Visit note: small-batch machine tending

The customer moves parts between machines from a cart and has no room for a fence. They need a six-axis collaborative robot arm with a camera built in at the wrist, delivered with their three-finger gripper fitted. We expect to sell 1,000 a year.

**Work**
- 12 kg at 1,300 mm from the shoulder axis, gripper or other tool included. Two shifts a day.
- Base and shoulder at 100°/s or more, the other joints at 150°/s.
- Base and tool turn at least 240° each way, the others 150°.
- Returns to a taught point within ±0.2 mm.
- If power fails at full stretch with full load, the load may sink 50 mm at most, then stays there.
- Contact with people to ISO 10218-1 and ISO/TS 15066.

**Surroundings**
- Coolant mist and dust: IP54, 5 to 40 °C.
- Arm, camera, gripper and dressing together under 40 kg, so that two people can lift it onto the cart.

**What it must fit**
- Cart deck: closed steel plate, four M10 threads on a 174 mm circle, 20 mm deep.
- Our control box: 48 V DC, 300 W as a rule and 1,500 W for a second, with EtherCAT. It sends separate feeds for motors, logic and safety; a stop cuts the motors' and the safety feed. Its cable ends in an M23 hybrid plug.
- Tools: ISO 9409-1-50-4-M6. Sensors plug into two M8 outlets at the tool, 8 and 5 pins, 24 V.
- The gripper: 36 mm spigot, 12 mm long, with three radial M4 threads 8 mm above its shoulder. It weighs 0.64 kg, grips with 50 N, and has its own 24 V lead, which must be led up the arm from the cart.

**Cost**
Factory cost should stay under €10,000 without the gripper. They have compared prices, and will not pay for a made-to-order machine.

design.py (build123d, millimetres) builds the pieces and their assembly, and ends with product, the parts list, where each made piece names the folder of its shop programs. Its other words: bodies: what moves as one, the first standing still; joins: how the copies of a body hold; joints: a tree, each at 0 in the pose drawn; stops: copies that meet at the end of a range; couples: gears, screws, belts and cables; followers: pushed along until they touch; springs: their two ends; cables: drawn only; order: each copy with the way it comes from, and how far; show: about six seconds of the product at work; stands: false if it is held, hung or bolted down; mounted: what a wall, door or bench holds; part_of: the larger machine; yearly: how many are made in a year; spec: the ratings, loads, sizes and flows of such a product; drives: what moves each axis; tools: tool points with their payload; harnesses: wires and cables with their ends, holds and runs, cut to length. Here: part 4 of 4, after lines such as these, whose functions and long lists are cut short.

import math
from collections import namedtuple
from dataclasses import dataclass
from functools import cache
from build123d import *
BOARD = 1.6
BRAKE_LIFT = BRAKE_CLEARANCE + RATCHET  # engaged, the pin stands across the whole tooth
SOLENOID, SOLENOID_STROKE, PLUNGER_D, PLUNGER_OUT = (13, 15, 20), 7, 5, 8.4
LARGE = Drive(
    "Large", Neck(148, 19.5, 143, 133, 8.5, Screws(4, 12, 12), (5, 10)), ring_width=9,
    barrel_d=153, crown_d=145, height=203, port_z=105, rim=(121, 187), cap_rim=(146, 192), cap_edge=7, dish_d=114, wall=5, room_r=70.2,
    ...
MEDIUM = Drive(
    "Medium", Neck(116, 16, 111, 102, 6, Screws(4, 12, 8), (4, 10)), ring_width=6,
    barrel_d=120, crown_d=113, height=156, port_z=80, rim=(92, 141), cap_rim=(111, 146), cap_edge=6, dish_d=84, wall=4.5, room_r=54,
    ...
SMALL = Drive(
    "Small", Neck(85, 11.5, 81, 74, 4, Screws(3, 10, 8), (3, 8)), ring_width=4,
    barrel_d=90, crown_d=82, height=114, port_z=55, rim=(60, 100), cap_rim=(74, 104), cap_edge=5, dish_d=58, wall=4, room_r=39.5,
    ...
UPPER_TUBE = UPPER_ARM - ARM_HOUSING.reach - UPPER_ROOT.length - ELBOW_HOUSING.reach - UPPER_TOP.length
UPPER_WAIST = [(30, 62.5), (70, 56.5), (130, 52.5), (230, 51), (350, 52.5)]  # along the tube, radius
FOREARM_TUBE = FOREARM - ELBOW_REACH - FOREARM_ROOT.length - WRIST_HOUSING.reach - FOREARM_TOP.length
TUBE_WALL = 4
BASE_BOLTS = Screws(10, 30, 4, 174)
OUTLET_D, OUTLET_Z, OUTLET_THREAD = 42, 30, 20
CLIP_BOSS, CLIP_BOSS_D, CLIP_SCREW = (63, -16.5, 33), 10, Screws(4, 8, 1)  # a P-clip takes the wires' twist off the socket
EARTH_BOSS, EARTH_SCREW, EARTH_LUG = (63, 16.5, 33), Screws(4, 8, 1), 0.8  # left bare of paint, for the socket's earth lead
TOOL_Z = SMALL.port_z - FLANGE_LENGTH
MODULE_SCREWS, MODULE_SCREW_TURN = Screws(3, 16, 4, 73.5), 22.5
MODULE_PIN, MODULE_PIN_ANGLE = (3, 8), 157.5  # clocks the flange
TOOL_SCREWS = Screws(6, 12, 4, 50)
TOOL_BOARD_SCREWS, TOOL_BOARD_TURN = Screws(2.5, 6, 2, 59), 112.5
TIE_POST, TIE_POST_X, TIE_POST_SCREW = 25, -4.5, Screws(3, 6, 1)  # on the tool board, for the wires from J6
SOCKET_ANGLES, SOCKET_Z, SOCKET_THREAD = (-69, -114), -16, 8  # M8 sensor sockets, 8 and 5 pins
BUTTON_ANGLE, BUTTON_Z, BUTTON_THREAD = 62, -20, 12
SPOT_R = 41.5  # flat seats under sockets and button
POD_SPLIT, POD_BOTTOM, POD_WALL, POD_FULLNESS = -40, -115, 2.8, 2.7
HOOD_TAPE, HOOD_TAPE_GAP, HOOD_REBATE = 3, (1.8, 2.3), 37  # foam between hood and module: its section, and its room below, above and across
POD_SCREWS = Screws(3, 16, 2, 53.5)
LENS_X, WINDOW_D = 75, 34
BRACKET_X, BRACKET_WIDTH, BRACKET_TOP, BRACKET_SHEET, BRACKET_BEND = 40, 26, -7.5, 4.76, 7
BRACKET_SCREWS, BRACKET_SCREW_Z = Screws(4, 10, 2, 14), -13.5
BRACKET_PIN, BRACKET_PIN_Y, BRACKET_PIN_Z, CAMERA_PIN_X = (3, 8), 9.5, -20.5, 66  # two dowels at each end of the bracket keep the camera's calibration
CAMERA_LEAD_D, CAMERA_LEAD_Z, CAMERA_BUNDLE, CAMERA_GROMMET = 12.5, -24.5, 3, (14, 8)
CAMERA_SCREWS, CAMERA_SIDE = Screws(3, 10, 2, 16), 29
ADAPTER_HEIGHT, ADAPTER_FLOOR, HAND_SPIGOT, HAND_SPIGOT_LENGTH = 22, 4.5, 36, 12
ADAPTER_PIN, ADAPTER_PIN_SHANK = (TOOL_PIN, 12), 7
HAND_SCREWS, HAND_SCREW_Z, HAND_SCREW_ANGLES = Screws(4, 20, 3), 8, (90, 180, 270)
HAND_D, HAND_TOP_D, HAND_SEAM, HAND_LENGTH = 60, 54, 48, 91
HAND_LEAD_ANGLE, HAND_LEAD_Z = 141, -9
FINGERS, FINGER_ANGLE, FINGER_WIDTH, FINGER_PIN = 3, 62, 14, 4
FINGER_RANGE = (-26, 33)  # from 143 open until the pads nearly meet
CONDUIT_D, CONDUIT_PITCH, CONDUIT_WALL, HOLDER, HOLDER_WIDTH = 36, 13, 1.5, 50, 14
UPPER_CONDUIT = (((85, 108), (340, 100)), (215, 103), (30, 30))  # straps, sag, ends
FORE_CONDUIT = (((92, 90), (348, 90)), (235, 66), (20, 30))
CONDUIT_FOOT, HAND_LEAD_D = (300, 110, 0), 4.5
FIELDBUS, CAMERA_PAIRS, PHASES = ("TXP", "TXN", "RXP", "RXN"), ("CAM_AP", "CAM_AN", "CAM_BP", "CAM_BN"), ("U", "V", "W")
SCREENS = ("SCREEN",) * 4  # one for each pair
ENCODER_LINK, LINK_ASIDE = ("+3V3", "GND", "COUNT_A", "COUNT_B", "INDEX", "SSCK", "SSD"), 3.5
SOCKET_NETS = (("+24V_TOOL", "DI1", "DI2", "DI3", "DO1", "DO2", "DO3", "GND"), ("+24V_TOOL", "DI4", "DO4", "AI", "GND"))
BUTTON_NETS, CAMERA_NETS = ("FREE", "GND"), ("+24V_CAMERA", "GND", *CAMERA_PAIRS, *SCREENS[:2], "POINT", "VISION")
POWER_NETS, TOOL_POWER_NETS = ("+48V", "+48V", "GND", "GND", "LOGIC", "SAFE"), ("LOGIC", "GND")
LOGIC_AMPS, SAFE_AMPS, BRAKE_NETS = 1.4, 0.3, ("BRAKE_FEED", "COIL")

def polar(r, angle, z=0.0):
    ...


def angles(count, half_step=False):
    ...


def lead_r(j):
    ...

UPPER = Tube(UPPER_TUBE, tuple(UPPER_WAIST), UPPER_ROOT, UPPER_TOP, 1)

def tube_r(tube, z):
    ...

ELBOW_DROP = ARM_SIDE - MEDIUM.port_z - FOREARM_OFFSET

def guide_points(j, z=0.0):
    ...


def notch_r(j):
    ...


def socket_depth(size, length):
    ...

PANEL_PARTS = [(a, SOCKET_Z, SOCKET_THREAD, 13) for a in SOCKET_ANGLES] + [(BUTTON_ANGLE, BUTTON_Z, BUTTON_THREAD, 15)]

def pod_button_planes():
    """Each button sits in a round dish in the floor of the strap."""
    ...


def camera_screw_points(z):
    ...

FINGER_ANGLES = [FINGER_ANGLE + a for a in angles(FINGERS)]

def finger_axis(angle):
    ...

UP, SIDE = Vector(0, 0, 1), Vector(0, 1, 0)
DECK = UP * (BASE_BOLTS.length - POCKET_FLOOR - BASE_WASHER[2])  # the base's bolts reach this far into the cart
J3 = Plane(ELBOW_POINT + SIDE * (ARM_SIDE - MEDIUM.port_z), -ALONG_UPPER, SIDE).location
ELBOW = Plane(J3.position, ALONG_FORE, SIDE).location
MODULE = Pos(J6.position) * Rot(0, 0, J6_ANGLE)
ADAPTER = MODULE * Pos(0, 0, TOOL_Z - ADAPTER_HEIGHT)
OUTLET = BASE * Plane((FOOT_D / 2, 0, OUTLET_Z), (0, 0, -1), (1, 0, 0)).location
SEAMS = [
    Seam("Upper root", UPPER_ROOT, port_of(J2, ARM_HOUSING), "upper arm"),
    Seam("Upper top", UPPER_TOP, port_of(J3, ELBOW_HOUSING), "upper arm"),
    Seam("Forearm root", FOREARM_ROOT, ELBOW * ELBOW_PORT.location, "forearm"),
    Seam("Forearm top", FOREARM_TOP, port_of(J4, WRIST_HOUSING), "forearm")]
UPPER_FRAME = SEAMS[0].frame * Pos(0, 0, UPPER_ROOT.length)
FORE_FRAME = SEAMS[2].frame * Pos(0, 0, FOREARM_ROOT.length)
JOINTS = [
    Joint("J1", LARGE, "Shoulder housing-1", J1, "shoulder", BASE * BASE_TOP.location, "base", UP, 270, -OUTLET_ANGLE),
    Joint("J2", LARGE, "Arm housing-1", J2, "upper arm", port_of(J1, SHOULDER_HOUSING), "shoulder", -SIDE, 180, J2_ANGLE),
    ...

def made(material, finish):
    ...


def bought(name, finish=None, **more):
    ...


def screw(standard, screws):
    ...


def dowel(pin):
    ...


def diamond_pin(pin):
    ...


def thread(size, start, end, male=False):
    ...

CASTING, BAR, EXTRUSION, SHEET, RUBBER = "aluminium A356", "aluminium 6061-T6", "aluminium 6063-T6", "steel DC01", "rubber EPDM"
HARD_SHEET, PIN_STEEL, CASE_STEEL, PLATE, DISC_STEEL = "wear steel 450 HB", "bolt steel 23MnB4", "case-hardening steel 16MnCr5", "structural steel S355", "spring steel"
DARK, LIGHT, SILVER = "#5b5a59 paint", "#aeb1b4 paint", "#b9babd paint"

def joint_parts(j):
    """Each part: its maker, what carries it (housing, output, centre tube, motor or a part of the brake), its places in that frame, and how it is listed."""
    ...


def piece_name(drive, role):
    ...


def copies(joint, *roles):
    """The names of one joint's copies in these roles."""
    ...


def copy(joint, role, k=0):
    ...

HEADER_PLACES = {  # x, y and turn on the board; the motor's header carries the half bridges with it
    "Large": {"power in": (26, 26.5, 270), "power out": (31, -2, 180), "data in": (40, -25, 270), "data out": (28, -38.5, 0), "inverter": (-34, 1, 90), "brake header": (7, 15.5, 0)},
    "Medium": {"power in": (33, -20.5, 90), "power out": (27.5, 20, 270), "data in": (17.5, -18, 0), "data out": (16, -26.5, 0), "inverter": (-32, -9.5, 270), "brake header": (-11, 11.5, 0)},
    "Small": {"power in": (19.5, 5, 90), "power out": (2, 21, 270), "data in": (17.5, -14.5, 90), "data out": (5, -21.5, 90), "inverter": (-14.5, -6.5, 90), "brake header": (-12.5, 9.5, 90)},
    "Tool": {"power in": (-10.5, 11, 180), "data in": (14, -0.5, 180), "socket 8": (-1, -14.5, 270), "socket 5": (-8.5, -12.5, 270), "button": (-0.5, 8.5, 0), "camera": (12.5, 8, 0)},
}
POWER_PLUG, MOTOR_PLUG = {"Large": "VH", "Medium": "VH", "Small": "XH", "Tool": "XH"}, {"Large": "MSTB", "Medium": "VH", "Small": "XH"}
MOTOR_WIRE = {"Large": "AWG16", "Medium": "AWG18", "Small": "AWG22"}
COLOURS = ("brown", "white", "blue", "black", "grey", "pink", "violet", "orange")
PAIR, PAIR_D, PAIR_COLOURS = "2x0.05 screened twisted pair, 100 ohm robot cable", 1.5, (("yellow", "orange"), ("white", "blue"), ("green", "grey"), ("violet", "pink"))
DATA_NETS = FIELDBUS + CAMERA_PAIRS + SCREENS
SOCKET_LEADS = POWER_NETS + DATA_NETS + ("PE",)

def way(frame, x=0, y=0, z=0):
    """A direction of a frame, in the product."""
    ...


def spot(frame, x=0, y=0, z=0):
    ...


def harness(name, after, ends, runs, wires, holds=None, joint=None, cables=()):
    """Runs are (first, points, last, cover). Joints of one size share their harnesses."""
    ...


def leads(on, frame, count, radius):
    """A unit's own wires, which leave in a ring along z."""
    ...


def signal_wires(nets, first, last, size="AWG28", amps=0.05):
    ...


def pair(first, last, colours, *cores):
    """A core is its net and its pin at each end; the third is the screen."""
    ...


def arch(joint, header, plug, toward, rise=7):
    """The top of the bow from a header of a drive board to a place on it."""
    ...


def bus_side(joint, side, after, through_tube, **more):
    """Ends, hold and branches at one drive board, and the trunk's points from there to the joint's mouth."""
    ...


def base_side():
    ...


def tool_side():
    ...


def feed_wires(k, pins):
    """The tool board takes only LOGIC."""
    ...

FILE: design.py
def bus(k, laid, first_plugged, last_plugged, between=(), taped=()):
    """The harness that leads into joint k, or into the tool board. Braid keeps the wires off tube and tie."""
    first = bus_side(JOINTS[k - 1], "out", first_plugged, k > 2) if k else base_side()
    last = bus_side(JOINTS[k], "in", last_plugged, k < 2, **({} if k else {"fitted_in_place": True})) if k < len(JOINTS) else tool_side()
    wires = feed_wires(k, [f"{'power out' if k else 'socket'}.{n + 1}" for n in range(len(POWER_NETS))])
    wires += [] if k else [["PE", f"socket.{len(SOCKET_LEADS)}", "earth.1", "AWG16 PTFE green-yellow"]]
    source, pin = ("data out", 1) if k else ("socket", len(POWER_NETS) + 1)
    cores = [(f"OUT_{net}>IN_{FIELDBUS[n ^ 2]}", pin + n, (n ^ 2) + 1) if net in FIELDBUS else (net, pin + n, n + 1) for n, net in enumerate(DATA_NETS)]
    pairs = [pair(source, "data in", colours, *cores[2 * n:2 * n + 2], cores[n - len(SCREENS)]) for n, colours in enumerate(PAIR_COLOURS)]
    trunk = [("out", [*first[3], *between, *last[3][::-1]], "in", "braid")]
    if taped:
        trunk = [("out", [*first[3], between[0]], "root", "braid"), ("root", between[1:-1], "top", "braid"), ("top", [between[-1], *last[3][::-1]], "in", "braid")]
    return harness(f"Bus to {JOINTS[k].name if k < len(JOINTS) else 'tool'}", laid, {**first[0], **last[0]}, [*first[2], *trunk, *last[2]], wires,
                   {**first[1], **last[1], **dict(zip(("root", "top"), taped))}, cables=pairs)


def in_tube(z, off=3):
    return spot(UPPER_FRAME, 0, tube_r(UPPER, z) - TUBE_WALL - off, z)


def taped_in_tube(z):
    return {"by": "tape", "on": "Upper tube-1", "at": in_tube(z), "along": way(UPPER_FRAME, z=1)}


def joint_harnesses(joint):
    j, board, reader = joint.drive, *copies(joint, "drive board", "encoder board")
    lead, brake, top = joint.frame * Rot(0, 0, j.lead_angle), joint.frame * Rot(0, 0, j.brake_angle), j.driver_z + BOARD
    rise = Vector(lead_r(j), -4.5).rotate(Axis.Z, j.lead_angle)
    winding = {"on": copy(joint, "stator"), "by": "lead", "at": spot(lead, j.stator_d / 2 - 1.5, 0, j.iron_top + j.winding / 2), "out": way(lead, 0.6, 0, 0.8), "row": way(lead, y=1), "pitch": 2.1}
    motor_way = [spot(lead, lead_r(j), -1, j.deck_z), spot(joint.frame, rise.X, rise.Y, top), arch(joint, "inverter", MOTOR_PLUG[j.name], tuple(rise), 8)]
    motor_wires = [[phase, f"motor.{k + 1}", f"drive.{k + 1}", f"{MOTOR_WIRE[j.name]} PTFE {colour}", j.amps] for k, (phase, colour) in enumerate(zip(PHASES, ("red", "white", "black")))]
    coil = Vector(j.plunger_x - SOLENOID[0] / 2 + 1.2, 0).rotate(Axis.Z, j.brake_angle)
    solenoid = {"on": copy(joint, "solenoid"), "by": "lead", "at": spot(joint.frame, coil.X, coil.Y, j.solenoid_z + SOLENOID[2]), "out": way(brake, z=1), "row": way(brake, y=1), "pitch": 2}
    link = spot(lead, notch_r(j) + 8, LINK_ASIDE, (j.encoder_z + j.driver_z) / 2 + BOARD + 2)
    return [
        harness("motor", board, {"motor": winding, "drive": {"board": board, "ref": "J5", "fitted_in_place": True}}, [("motor", motor_way, "drive", None)], motor_wires, joint=joint),
        harness("brake", board, {"coil": solenoid, "drive": {"board": board, "ref": "J6"}}, [("coil", [arch(joint, "brake header", "GH", tuple(coil))], "drive", None)], signal_wires(BRAKE_NETS, "coil", "drive", amps=0.13), joint=joint),
        harness("encoders", reader, {"reader": {"board": reader, "ref": "J1"}, "drive": {"board": board, "ref": "J7", "after": board}}, [("reader", [link], "drive", None)],
                signal_wires(ENCODER_LINK, "reader", "drive"), joint=joint)]


def panel_harness(name, on, part, depth, ref, header, nets, size, amps):
    back, (x, y, _) = MODULE * Plane(polar(SPOT_R - depth, part[0], part[1]), z_dir=polar(-1, part[0])).location, HEADER_PLACES["Tool"][header]
    ends = {"panel": leads(on, back, len(nets), 1.6), "board": {"board": "Tool board-1", "ref": ref, "fitted_in_place": True}}
    return harness(name, "@tool board", ends, [("panel", [spot(MODULE, x, y, part[1] - 6)], "board", None)], signal_wires(nets, "panel", "board", size, amps))


def camera_socket(pins, y):
    return {"on": "Camera-1", "by": f"JST GH {pins}", "at": spot(MODULE, LENS_X + 10, y, POD_SPLIT), "out": list(UP), "row": way(MODULE, y=1)}


def camera_harness():
    ends = {"camera": camera_socket(len(CAMERA_NETS), 4), "board": {"board": "Tool board-1", "ref": "J7"}}
    hold = {"by": "Camera grommet-1", "at": spot(MODULE, BRACKET_X - CAMERA_GROMMET[1] / 2, 0, CAMERA_LEAD_Z), "along": way(MODULE, x=1), "after": "Camera grommet-1"}
    cores = [(net, n + 1, n + 1) for n, net in enumerate(CAMERA_NETS)]
    lines, screens = ([core for core in cores if core[0] in nets] for nets in (CAMERA_PAIRS, SCREENS))
    singles = [core for core in cores if core not in lines + screens]
    wires = [[net, f"camera.{pin}", f"board.{pin}", f"AWG28 PTFE {colour}", 0.2] for (net, pin, _), colour in zip(singles, COLOURS)]
    pairs = [pair("camera", "board", colours, *lines[2 * n:2 * n + 2], screens[n]) for n, colours in enumerate(PAIR_COLOURS[2:])]
    runs = [("camera", [spot(MODULE, LENS_X, 0, CAMERA_LEAD_Z)], "grommet", None), ("grommet", [], "board", None)]
    return harness("Camera", "@camera", ends, runs, wires, {"grommet": hold}, cables=pairs)


def pod_harness():
    backs = [MODULE * plane.location * Pos(0, 0, -8) * Rot(180, 0, 0) for plane in pod_button_planes()]
    ends = {"camera": camera_socket(4, -9), **{name: {"on": f"Pod button-{k + 1}", "by": "JST SH 2", "at": spot(back), "out": way(back, z=1), "row": way(back, x=1), "keyed": "marked"}
                                               for k, (name, back) in enumerate(zip(("POINT", "VISION"), backs))}}
    wires = [[net, f"{name}.{n + 1}", f"camera.{2 * k + n + 1}", f"AWG28 PTFE {COLOURS[2 * k + n]}", 0.01] for k, name in enumerate(("POINT", "VISION")) for n, net in enumerate((name, "GND"))]
    runs = [("POINT", [], "fork", None), ("VISION", [], "fork", None), ("fork", [spot(MODULE, 74, 20, -12), spot(MODULE, 88, 12, -12), spot(MODULE, 86, -8, -20)], "camera", None)]
    return harness("Pod buttons", "@camera", ends, runs, wires, {"fork": {"at": spot(MODULE, 70, -4, -12), "along": way(MODULE, y=1)}})


def bench(k):
    """A wrist joint gets its incoming harness on the bench, as soon as its drive board is on."""
    return copy(JOINTS[k], "drive board")


HARNESSES = [
    *[one for joint in JOINTS for one in joint_harnesses(joint)],
    bus(0, "@J1", None, "@J1"), bus(1, "@J2", "@J2", "@J2"),
    bus(2, "Upper tube-1", "@upper tube", "@J3", [in_tube(0, 44), *(in_tube(z, 8) for z, _ in UPPER_WAIST[2:]), in_tube(UPPER_TUBE, 31)], [taped_in_tube(z) for z in (65, UPPER_TUBE - 65)]),
    bus(3, bench(3), "@J4", bench(3), [spot(ELBOW, 18, 0, 16 - ELBOW_DROP), *(spot(FORE_FRAME, z=z) for z in (0, FOREARM_TUBE))]),
    bus(4, bench(4), "@J5 with ring", bench(4)), bus(5, bench(5), "@J6 with ring", bench(5)), bus(6, "@tool board", "@module", None),
    panel_harness("Socket, 8 pins", "Tool socket-1", PANEL_PARTS[0], 8.5, "J4", "socket 8", SOCKET_NETS[0], "AWG24", 1.5),
    panel_harness("Socket, 5 pins", "Tool socket-2", PANEL_PARTS[1], 8.5, "J5", "socket 5", SOCKET_NETS[1], "AWG24", 1.5),
    panel_harness("Module button", "Module button-1", PANEL_PARTS[2], 11, "J6", "button", BUTTON_NETS, "AWG28", 0.01),
    camera_harness(), pod_harness()]


# ================================================================ the product
def numbered(name, count):
    return [f"{name}-{k + 1}" for k in range(count)]


HAND = "three-finger servo gripper with its motor, 24 V 15 W, 50 N"
PIECES = {
    "Base": made(CASTING, LIGHT),
    "Base washer": bought("ISO7089 M10"),
    "Base bolt": {**screw("ISO4762", BASE_BOLTS), "hosted": True},
    "Base socket": bought("M23 hybrid panel socket, 48 V 30 A, 2 control pins, 4 screened data pairs, leading earth contact joined to the screens", "black plastic", grams=45, threads=[thread(OUTLET_THREAD, (0, 0, 0), (0, 0, -12), True), thread(23, (0, 0, 7), (0, 0, 17), True)]),
    "Base plug": bought("M23 hybrid angled plug of the control box's cable", "black plastic", grams=70, threads=[thread(23, (0, 0, 8), (0, 0, 17))]),
    "Base clip": bought(f"P-clip for {LARGE.bundle} mm cable", "black plastic", material="PA6"),
    "Base clip screw": screw("ISO4762", CLIP_SCREW),
    "Earth screw": screw("ISO4762", EARTH_SCREW),
    "Shoulder housing": made(CASTING, DARK),
    "Arm housing": made(CASTING, DARK),
    "Upper tube": made(CASTING, DARK),
    "Elbow housing": made(CASTING, DARK),
    "Elbow": made(CASTING, LIGHT),
    "Forearm tube": made(CASTING, DARK),
    "Wrist housing": made(CASTING, DARK),
    **{f"{seam.name} screw": screw("ISO10642", seam.neck.screws) for seam in SEAMS},
    **{f"{seam.name} pin": diamond_pin(seam.neck.pin) for seam in SEAMS},
    **{f"{seam.name} band": made(RUBBER, "#6a6968 rubber") for seam in SEAMS},
    **{piece_name(j, role): dict(part.piece) for j in (LARGE, MEDIUM, SMALL) for role, part in joint_parts(j).items()},
    "Module body": made(BAR, "aluminium"),
    "Tool socket": bought("M8 panel socket with cap, 24 V 1.5 A", "blackened steel", grams=6, threads=[thread(SOCKET_THREAD, (0, 0, 0), (0, 0, -8.5), True)]),
    "Module button": bought("metal push button M12, 24 V 0.1 A", "chrome", grams=7, threads=[thread(BUTTON_THREAD, (0, 0, 0), (0, 0, -11), True)]),
    "Tool board": made("FR4", "green plastic"),
    "Tool board screw": screw("ISO7380", TOOL_BOARD_SCREWS),
    "Tie post": bought(f"brass hexagon standoff M{TIE_POST_SCREW.size} x {TIE_POST}, female at both ends", "brass", material="brass C360", threads=[
        thread(TIE_POST_SCREW.size, (0, 0, 0), (0, 0, socket_depth(TIE_POST_SCREW.size, TIE_POST)))]),
    "Tie post screw": screw("ISO7380", TIE_POST_SCREW),
    "Light ring": made("PC", "#8fe3b4 plastic"),
    "Tool flange": made(BAR, "aluminium"),
    "Tool flange pin": diamond_pin(MODULE_PIN),
    "Tool flange screw": screw("ISO4762", MODULE_SCREWS),
    "Camera bracket": made(PLATE, "zinc steel"),
    "Bracket screw": screw("ISO4762", BRACKET_SCREWS),
    "Bracket pin": dowel(BRACKET_PIN),
    "Camera pin": dowel(BRACKET_PIN),
    "Camera grommet": bought(f"slit sealing insert, hole {CAMERA_LEAD_D}, bore {CAMERA_BUNDLE}", "black rubber", material=RUBBER),
    "Hood tape": bought(f"self-adhesive closed-cell EPDM foam tape {HOOD_TAPE} x {HOOD_TAPE}", "black rubber", material="foam"),
    "Camera": bought("5 megapixel autofocus camera with ring lamp and isolated Ethernet port, 24 V 4 W", "black plastic", grams=75, threads=[
        thread(CAMERA_SCREWS.size, (0, p.Y, 0), (0, p.Y, -6.5)) for p in camera_screw_points(0)]),
    "Camera screw": screw("ISO4762", CAMERA_SCREWS),
    "Pod top": made(CASTING, SILVER),
    "Pod button": bought("metal push button 10 mm, 24 V 0.1 A", "chrome", grams=4),
    "Pod bottom": made("PC-ABS", "#b9babd plastic"),
    "Window": bought("glass window 39 x 1.5", "clear", material="glass", grams=4.5),
    "Pod screw": screw("ISO4762", POD_SCREWS),
    "Hand adapter": made(BAR, "chrome"),
    "Adapter pin": diamond_pin(ADAPTER_PIN),
    "Adapter screw": screw("ISO4762", TOOL_SCREWS),
    "Hand": bought(HAND, "#b4b7bb plastic", grams=550, threads=[
        thread(HAND_SCREWS.size, polar(HAND_SPIGOT / 2, a, HAND_SCREW_Z), polar(HAND_SPIGOT / 2 - 8.5, a, HAND_SCREW_Z)) for a in HAND_SCREW_ANGLES]),
    "Finger": bought(HAND, "aluminium", grams=30),
    "Hand screw": screw("ISO10642", HAND_SCREWS),
    **{f"{seam.name} strap": bought(f"hook-and-loop strap with conduit holder, {seam.name.lower()}", "black plastic", material="fabric", grams=55) for seam in SEAMS},
    "Upper conduit": bought("segmented robot conduit 36, upper arm", "black plastic", material="PA6", grams=70, flexible=True),
    "Forearm conduit": bought("segmented robot conduit 36, forearm", "black plastic", material="PA6", grams=70, flexible=True),
}
for name, piece in PIECES.items():
    if "bought" not in piece:
        piece["folder"] = name.lower().replace(" ", "_")

LINKS = ["base", "shoulder", "upper arm", "forearm", "wrist 1", "wrist 2", "tool"]
FINGER_NAMES = [f"finger {k + 1}" for k in range(FINGERS)]
BODIES = {link: [] for link in LINKS}
BODIES["upper arm"] += ["Upper tube-1", "Upper conduit-1"]
BODIES["forearm"] += ["Elbow-1", "Forearm tube-1", "Forearm conduit-1"]
BODIES["tool"] += [
    "Module body-1", "Tool socket-1", "Tool socket-2", "Module button-1", "Tool board-1", *numbered("Tool board screw", 2), "Tie post-1", "Tie post screw-1", "Light ring-1", "Tool flange-1",
    "Tool flange pin-1", *numbered("Tool flange screw", 4), "Camera bracket-1", *numbered("Bracket screw", 2), "Camera-1", *numbered("Camera screw", 2), "Pod top-1",
    *numbered("Bracket pin", 2), *numbered("Camera pin", 2), "Camera grommet-1", "Hood tape-1",
    *numbered("Pod button", 2), "Pod bottom-1", "Window-1", *numbered("Pod screw", 2), "Hand adapter-1", "Adapter pin-1", *numbered("Adapter screw", 4),
    "Hand-1", *numbered("Hand screw", HAND_SCREWS.count)]
BODIES.update({name: [f"Finger-{k + 1}"] for k, name in enumerate(FINGER_NAMES)})
for seam in SEAMS:
    BODIES[seam.link] += [f"{seam.name} band-1", f"{seam.name} pin-1", f"{seam.name} strap-1", *numbered(f"{seam.name} screw", seam.neck.screws.count)]

HINGES, COUPLES, DRIVES, JOINS, FOLLOWERS, STOPS, SPRINGS = ([] for _ in range(7))


def list_brake(joint):
    """Drawn released, with current on the solenoid."""
    j, frame = joint.drive, joint.frame * Rot(0, 0, joint.drive.brake_angle)
    ratchet, plate, lever, plunger = (f"{joint.name} {part}" for part in ("ratchet", "brake plate", "brake lever", "brake plunger"))
    tilt = math.ceil(math.degrees(math.atan2(SOLENOID_STROKE, j.plunger_x - j.pivot_x)))
    HINGES.extend([
        {"name": ratchet, "type": "hinge", "on": f"{joint.name} motor", "moves": ratchet, "at": spot(frame, z=j.ratchet_z), "axis": way(frame, z=1),
         "holds_by": [copy(joint, "friction lining"), copy(joint, "ratchet")]},
        {"name": plunger, "type": "slide", "on": joint.link, "moves": plunger, "at": spot(frame, j.plunger_x, 0, j.solenoid_z), "axis": way(frame, z=1),
         "range": [0, SOLENOID_STROKE], "holds_by": copies(joint, "solenoid", "plunger")},
        {"name": lever, "type": "hinge", "on": joint.link, "moves": lever, "at": spot(frame, j.pivot_x, 0, j.pivot_z), "axis": way(frame, y=-1), "range": [0, tilt]},
        {"name": plate, "type": "slide", "on": joint.link, "moves": plate, "at": spot(frame, z=j.engaging_z), "axis": way(frame, z=1), "range": [0, BRAKE_LIFT]}])
    FOLLOWERS.extend([{"joint": lever, "between": copies(joint, "brake lever", "plunger"), "toward": 1}, {"joint": plate, "between": copies(joint, "engaging plate", "brake lever"), "toward": 1}])
    STOPS.extend({"joint": plunger, "at": end, "between": copies(joint, "plunger", "solenoid")} for end in (0, SOLENOID_STROKE))
    SPRINGS.extend({"copy": spring, "from": [joint.link, spot(frame, p.X, p.Y, j.deck_z)], "to": [plate, spot(frame, p.X, p.Y, j.engaging_z)]}
                   for spring, p in zip(copies(joint, "brake spring"), guide_points(j)))


for k, joint in enumerate(JOINTS):
    j, rotor = joint.drive, f"{joint.name} motor"
    BODIES[joint.link].append(joint.housing)
    for role, part in joint_parts(j).items():
        BODIES.setdefault({"housing": joint.link, "output": joint.output_link, "centre tube": joint.output_link}.get(part.carrier, f"{joint.name} {part.carrier}"), []).extend(copies(joint, role))
    at = list((joint.frame * Pos(0, 0, (j.roller_z + j.brim_z) / 2)).position)
    HINGES.append({"name": joint.name, "type": "hinge", "on": LINKS[k], "moves": LINKS[k + 1], "at": at, "axis": list(joint.axis), "range": [-joint.travel - joint.angle, joint.travel - joint.angle]})
    HINGES.append({"name": rotor, "type": "hinge", "on": joint.link, "moves": rotor, "at": at, "axis": list(joint.axis)})
    # With the flexspline held and the circular spline as output, the motor makes one turn more than the gear's ratio.
    COUPLES.append({"follows": rotor, "drive": joint.name, "ratio": (j.ratio + 1) * (1 if joint.link == LINKS[k] else -1), "between": copies(joint, "wave generator", "circular spline" if joint.link == LINKS[k] else "flexspline"), "unit": True})
    # Rated is the gear's limit for the mean over a cycle, and the controller keeps the mean under it. At full stretch with the payload J2 and J3 stand over it,
    # with 285 and 130 N m, under their peak; lifting there takes 3.1 and 1.7 N m of their motors, at 75% in the gear: a load for seconds, at low acceleration.
    DRIVES.append({"joint": joint.name, "by": copies(joint, "stator", "magnet ring"), "rated": j.rated, "peak": j.peak, "speed": j.speed, "brake": True})
    list_brake(joint)
    JOINS += [[copy(joint, "stator"), joint.housing, "glue"], [*copies(joint, "magnet ring", "motor shaft"), "glue"], [*copies(joint, "motor shaft", "wave generator"), "glue"],
              [*copies(joint, "centre tube", "output flange"), "glue"], [*copies(joint, "support outer ring", "motor shaft"), "press"],
              [*copies(joint, "stop pin", "engaging plate"), "press"], [*copies(joint, "neck pin", "output flange"), "press"]]
    JOINS += [[ring, copy(joint, "wave generator"), "press"] for ring in copies(joint, "bearing inner ring")]
    JOINS += [[lining, disc, "glue"] for lining, disc in zip(copies(joint, "friction lining"), copies(joint, "friction disc"))]
    JOINS += [[pin, copy(joint, "guide ring"), "press"] for pin in copies(joint, "guide pin")]
    JOINS += [[pin, copy(joint, "preload plate"), "press"] for pin in copies(joint, "pivot pin")]
    if "heat pad" in joint_parts(j):
        JOINS.append([*copies(joint, "heat pad", "heat bridge"), "glue"])
for k, name in enumerate(FINGER_NAMES):
    pivot = ADAPTER * finger_axis(FINGER_ANGLES[k]).location
    HINGES.append({"name": name, "type": "hinge", "on": "tool", "moves": name, "at": list(pivot.position), "axis": way(pivot, z=1), "range": list(FINGER_RANGE)})
    DRIVES.append({"joint": name, "by": ["Hand-1", f"Finger-{k + 1}"], "rated": 0.8, "peak": 1.2, "speed": 90})
JOINS += [["Window-1", "Pod bottom-1", "glue"], ["Pod button-1", "Pod top-1", "glue"], ["Pod button-2", "Pod top-1", "glue"],
          ["Light ring-1", "Tool flange-1", "glue"], ["Tool flange pin-1", "Tool flange-1", "press"], ["Adapter pin-1", "Hand adapter-1", "press"],
          ["Hood tape-1", "Module body-1", "glue"], ["Camera grommet-1", "Module body-1", "press"]]
JOINS += [[pin, seat, "press"] for name, seat in (("Bracket pin", "Module body-1"), ("Camera pin", "Camera bracket-1")) for pin in numbered(name, 2)]
JOINS += [[f"{seam.name} pin-1", f"{seam.name.split()[0]} tube-1", "press"] for seam in SEAMS]
JOINS += [[copy(joint, "seam band"), neck, "press"] for joint, neck in zip(JOINTS, ("Base-1", "Shoulder housing-1", "Elbow-1", "Wrist housing-2", "Wrist housing-3", "Module body-1"))]
for seam in SEAMS:
    arm = seam.name.split()[0]
    JOINS += [[f"{seam.name} strap-1", f"{arm} tube-1", "tie"], [f"{seam.name} strap-1", f"{arm} conduit-1", "tie"]]


# ---------------------------------------------------------------- order of assembly
def put(names, direction=None, travel=40):
    names = [names] if isinstance(names, str) else names
    return {"put": names, "from": direction, "travel": travel} if direction else {"put": names}


def group(name, *steps):
    return {"group": name, "steps": list(steps)}


def radial_steps(names, neck, frame):
    return [put(name, way(frame, *polar(1, a)), neck.screws.length + 2) for name, a in zip(names, angles(neck.screws.count, True))]


def stretched(name):
    """A band is a closed ring: it waits on the link beside its neck, and is rolled over the screws; listed as opened"""
    return {"put": [name], "in_place": "opened"}


def joint_steps(joint):
    """A joint is built and tested on the bench: stator, gear, output flange, brake, clutch, encoders, boards. It comes apart the same way, without breaking a bond."""
    j, name, brake = joint.drive, joint.name, joint.frame * Rot(0, 0, joint.drive.brake_angle)
    above, below, far = way(joint.frame, z=1), way(joint.frame, z=-1), j.height
    (lower_ring, upper_ring), behind = copies(joint, "bearing inner ring"), way(joint.frame, x=-1)

    def step(role, direction=None, travel=far):
        return put(copies(joint, role), direction, travel)

    def cooling(*roles):
        return [step(role, above) for role in roles if role in joint_parts(j)]

    return [
        group(f"{name} plate", step("motor plate"), step("plate seal", below, 20), put([upper_ring, copy(joint, "upper bearing ring")], below, 25), step("bearing retainer", below, 20)),
        group(f"{name} shaft", step("motor shaft"), put(copies(joint, "support outer ring", "support inner ring"), below, 60), step("magnet ring", above, 70)),
        group(f"{name} gear", put(copies(joint, "roller outer ring", "roller inner ring", "flexspline", "circular spline", "wave generator")),
              put([lower_ring, copy(joint, "lower bearing ring")], below, 20), put(f"@{name} plate", above, 60), put(f"@{name} shaft", above, 40)),
        group(f"{name} flange", step("output flange"), step("neck pin", below, 15), step("centre tube", above, 20), step("flange seal", above), step("wave washer", above)),
        *[group(f"{name} {side} disc", put(copy(joint, "friction disc", k)), put(copy(joint, "friction lining", k), face, 10)) for k, (side, face) in enumerate((("lower", above), ("upper", below)))],
        # The guide pins stand head down in a nest, and take plate, springs and guide ring, which is pressed to their shoulders.
        group(f"{name} stop", step("engaging plate"), step("stop pin", below, 15), step("guide pin", above, 20), step("brake spring", below, 20), step("guide ring", below, 20)),
        group(f"{name} release", step("preload plate"), step("brake lever", above, 40),
              put(copy(joint, "pivot pin", 0), way(brake, y=1), 10), put(copy(joint, "pivot pin", 1), way(brake, y=-1), 10),
              put(copies(joint, "solenoid", "plunger"), above, 40), step("solenoid screw", way(brake, x=1), 10)),
        group(name, put(joint.housing), step("stator", below), put(f"@{name} gear", below, far), step("gear screw", below, 70),
              put(f"@{name} flange", below, far), step("output screw", below, 50), put(f"@{name} stop", above, far), put(f"@{name} release", above, far), step("brake screw", above),
              step("clutch shim", above), step("resilient plate", above), put(f"@{name} lower disc", above, far), step("ratchet", above), put(f"@{name} upper disc", above, far), step("circlip", above),
              step("motor encoder ring", above), step("motor ring screw", behind, 14), step("lower standoff", above), step("encoder board", above),
              step("output encoder ring", above), step("output ring screw", behind, 16), step("middle standoff", above), *cooling("heat bridge", "heat pad"),
              step("drive board", above), step("board screw", above), *cooling("bridge screw"), step("cap pillar", above))]


def neck_steps(joint, what, side):
    """Joins a joint's output flange and the neck that it enters."""
    return [put(what, way(joint.frame, z=side), 40), *radial_steps(copies(joint, "neck screw"), joint.drive.neck, joint.output), stretched(copy(joint, "seam band"))]


def ring_step(joint):
    return put(copy(joint, "joint ring"), way(joint.frame, z=1), 30)


def seam_steps(seam, what, side):
    return [put(what, way(seam.frame, z=side), 30), *radial_steps(numbered(f"{seam.name} screw", seam.neck.screws.count), seam.neck, seam.frame), stretched(f"{seam.name} band-1")]


def cap_steps(joint):
    return [{"put": copies(joint, "grommet"), "in_place": "opened"}, *(put(copies(joint, role), way(joint.frame, z=1), 100) for role in ("cap band", "cap", "cap screw"))]


def tube_group(name, seams):
    return group(f"{name.lower()} tube", put(f"{name} tube-1"), *[put(f"{seam.name} pin-1", way(seam.frame, z=-1), 15) for seam in seams])


UPWARD, DOWNWARD = list(UP), list(-UP)
ORDER = [
    *[step for joint in JOINTS for step in joint_steps(joint)],
    tube_group("Upper", SEAMS[:2]), tube_group("Forearm", SEAMS[2:]),
    group("tool board", put("Tool board-1"), put("Tie post-1", UPWARD, 10), put("Tie post screw-1", DOWNWARD, 10)),
    group("elbow", put("Elbow-1"), ring_step(JOINTS[2])),
    *[group(f"{JOINTS[k].name} with ring", put(f"@{JOINTS[k].name}"), ring_step(JOINTS[k - 1])) for k in (4, 5)],
    group("camera", put("Camera bracket-1"), put(numbered("Camera pin", 2), DOWNWARD, 10), put("Camera-1", DOWNWARD, 20), put(numbered("Camera screw", 2), UPWARD, 40)),
    group("module", put("Module body-1"), ring_step(JOINTS[5]), put(numbered("Bracket pin", 2), way(MODULE, x=1), 10),
          *[put(name, way(MODULE, *polar(1, part[0])), 20) for name, part in zip(("Tool socket-1", "Tool socket-2", "Module button-1"), PANEL_PARTS)],
          put("@tool board", DOWNWARD, 40), put(numbered("Tool board screw", 2), DOWNWARD, 20),
          put("@camera", way(MODULE, x=1), 20), put(numbered("Bracket screw", 2), way(MODULE, x=1), 15),
          {"put": ["Camera grommet-1"], "path": [way(MODULE, x=-12), way(MODULE, z=45)]}),
    group("pod top", put("Pod top-1"), *[put(f"Pod button-{k + 1}", way(MODULE, *plane.z_dir), 15) for k, plane in enumerate(pod_button_planes())]),
    group("pod bottom", put("Pod bottom-1"), put("Window-1", UPWARD, 90)),
    group("tool flange", put("Tool flange-1"), put("Tool flange pin-1", UPWARD, 10), put("Light ring-1", UPWARD, 15)),
    group("adapter", put("Hand adapter-1"), put("Adapter pin-1", UPWARD, 15)),
    put("Base-1"), put("Base socket-1", way(OUTLET, z=1), 20), put("Base clip-1", DOWNWARD, 40), put("Base clip screw-1", DOWNWARD, 45), put("Earth screw-1", DOWNWARD, 45),
    put(numbered("Base washer", 4), UPWARD, 70), put(numbered("Base bolt", 4), UPWARD, 90),
    ring_step(JOINTS[0]), *neck_steps(JOINTS[0], "@J1", 1),
    ring_step(JOINTS[1]), *neck_steps(JOINTS[1], "@J2", 1),
    *seam_steps(SEAMS[0], "@upper tube", 1), *seam_steps(SEAMS[1], "@J3", -1), *neck_steps(JOINTS[2], "@elbow", -1),
    *seam_steps(SEAMS[2], "@forearm tube", 1), *seam_steps(SEAMS[3], "@J4", -1),
    *neck_steps(JOINTS[3], "@J5 with ring", -1), *neck_steps(JOINTS[4], "@J6 with ring", -1), *neck_steps(JOINTS[5], "@module", -1),
    put("@tool flange", DOWNWARD, 90), put(numbered("Tool flange screw", 4), DOWNWARD, 30), {"put": ["Hood tape-1"], "in_place": "wound"},
    {"put": ["@pod top"], "path": [way(MODULE, x=1.3), way(MODULE, z=10), way(MODULE, x=60)]},
    {"put": ["@pod bottom"], "path": [way(MODULE, x=1.3), way(MODULE, z=-80)]}, put(numbered("Pod screw", 2), DOWNWARD, 90),
    *[step for joint in JOINTS for step in cap_steps(joint)],
    put("@adapter", DOWNWARD, 70), put(numbered("Adapter screw", 4), DOWNWARD, 40), put(["Hand-1", *numbered("Finger", FINGERS)], DOWNWARD, 40),
    *[put(f"Hand screw-{k + 1}", way(ADAPTER, *polar(1, a)), 22) for k, a in enumerate(HAND_SCREW_ANGLES)],
    put("Base plug-1", way(OUTLET, z=1), 20),
    *[{"put": [f"{seam.name} strap-1"], "in_place": "tied"} for seam in SEAMS],

    *[{"put": [name], "in_place": "threaded"} for name in ("Upper conduit-1", "Forearm conduit-1")],
]


def conduit_end(link, frame, conduit, end):
    (z, out), over = conduit[0][end], conduit[2][end] * (1 if end else -1)
    return [link, list((frame * Pos(0, -out, z + over)).position), way(frame, z=1)]


# The conduit's loops across the joints, and the hand's own lead, which comes through it from the cart (24 V, 0.6 A).
# As drawn they are too short for the turning ranges asked; longer loops have to be worked out and tried. They are only drawn, and the loops smooth
HAND_LEAD = ADAPTER * Pos(polar(HAND_TOP_D / 2, HAND_LEAD_ANGLE, HAND_LEAD_Z)) * Rot(0, 0, HAND_LEAD_ANGLE)
CABLES = [
    {"d": CONDUIT_D, "finish": "black plastic", "through": [["base", list(DECK + Vector(CONDUIT_FOOT)), [-0.4, 0.25, 0.9]], conduit_end("upper arm", UPPER_FRAME, UPPER_CONDUIT, 0)]},
    {"d": CONDUIT_D, "finish": "black plastic", "through": [
        conduit_end("upper arm", UPPER_FRAME, UPPER_CONDUIT, 1), ["upper arm", spot(J3, 70, -72, 135), way(J3, x=-0.95, z=0.3)], ["upper arm", spot(J3, -40, -72, 115), way(J3, -0.7, 0.4, -0.6)],
        ["forearm", spot(FORE_FRAME, 55, -78, -40), way(FORE_FRAME, x=-0.7, z=0.7)], conduit_end("forearm", FORE_FRAME, FORE_CONDUIT, 0)]},
    {"d": HAND_LEAD_D, "finish": "black rubber", "through": [
        conduit_end("forearm", FORE_FRAME, FORE_CONDUIT, 1), ["forearm", spot(FORE_FRAME, 52, 0, FOREARM_TUBE - 5), way(FORE_FRAME, y=1, z=0.2)],
        ["forearm", spot(FORE_FRAME, 85, 130, FOREARM_TUBE + 45), way(FORE_FRAME, y=0.85, z=0.5)], ["tool", list(HAND_LEAD.position), way(HAND_LEAD, x=-1)]]}]


def grip(angle):
    return dict.fromkeys(FINGER_NAMES, angle)


product = {
    "name": "Six-axis collaborative robot arm, 12 kg, 1300 mm",
    "yearly": 1000,
    "pieces": PIECES,
    "bodies": BODIES,
    "joins": JOINS,
    "joints": HINGES,
    "couples": COUPLES,
    "followers": FOLLOWERS,
    "stops": STOPS,
    "springs": SPRINGS,
    "drives": DRIVES,
    "tools": [{"on": "Tool flange-1", "at": list((MODULE * Pos(0, 0, TOOL_Z)).position), "payload_kg": 12}],
    "harnesses": HARNESSES,
    "cables": CABLES,
    "order": ORDER,
    "show": [
        {"move": {"J2": 14, "J3": 8, "J4": -22, **grip(-20)}, "seconds": 1},
        {"move": grip(24), "seconds": 0.5},
        {"move": {"J2": -8, "J3": -10, "J4": 18}, "seconds": 1},
        {"move": {"J1": -60, "J5": -45, "J6": 120}, "seconds": 1.3},
        {"move": {"J2": 18, "J3": -14, "J4": -4, "J5": 0}, "seconds": 1},
        {"move": grip(-20), "seconds": 0.5},
        {"move": {**{joint.name: 0 for joint in JOINTS}, **grip(0)}, "seconds": 1.3}],
    "stands": False,
    "part_of": "robot cart",
    "mounted": ["Base-1", *numbered("Base bolt", BASE_BOLTS.count)],
    "spec": {"grams": 34500, "volts": 48, "watts": 300, "ip": 54, "mates": [["Tool flange-1", f"PCD {TOOL_SCREWS.circle}"], ["Base-1", f"PCD {BASE_BOLTS.circle}"]]},
}
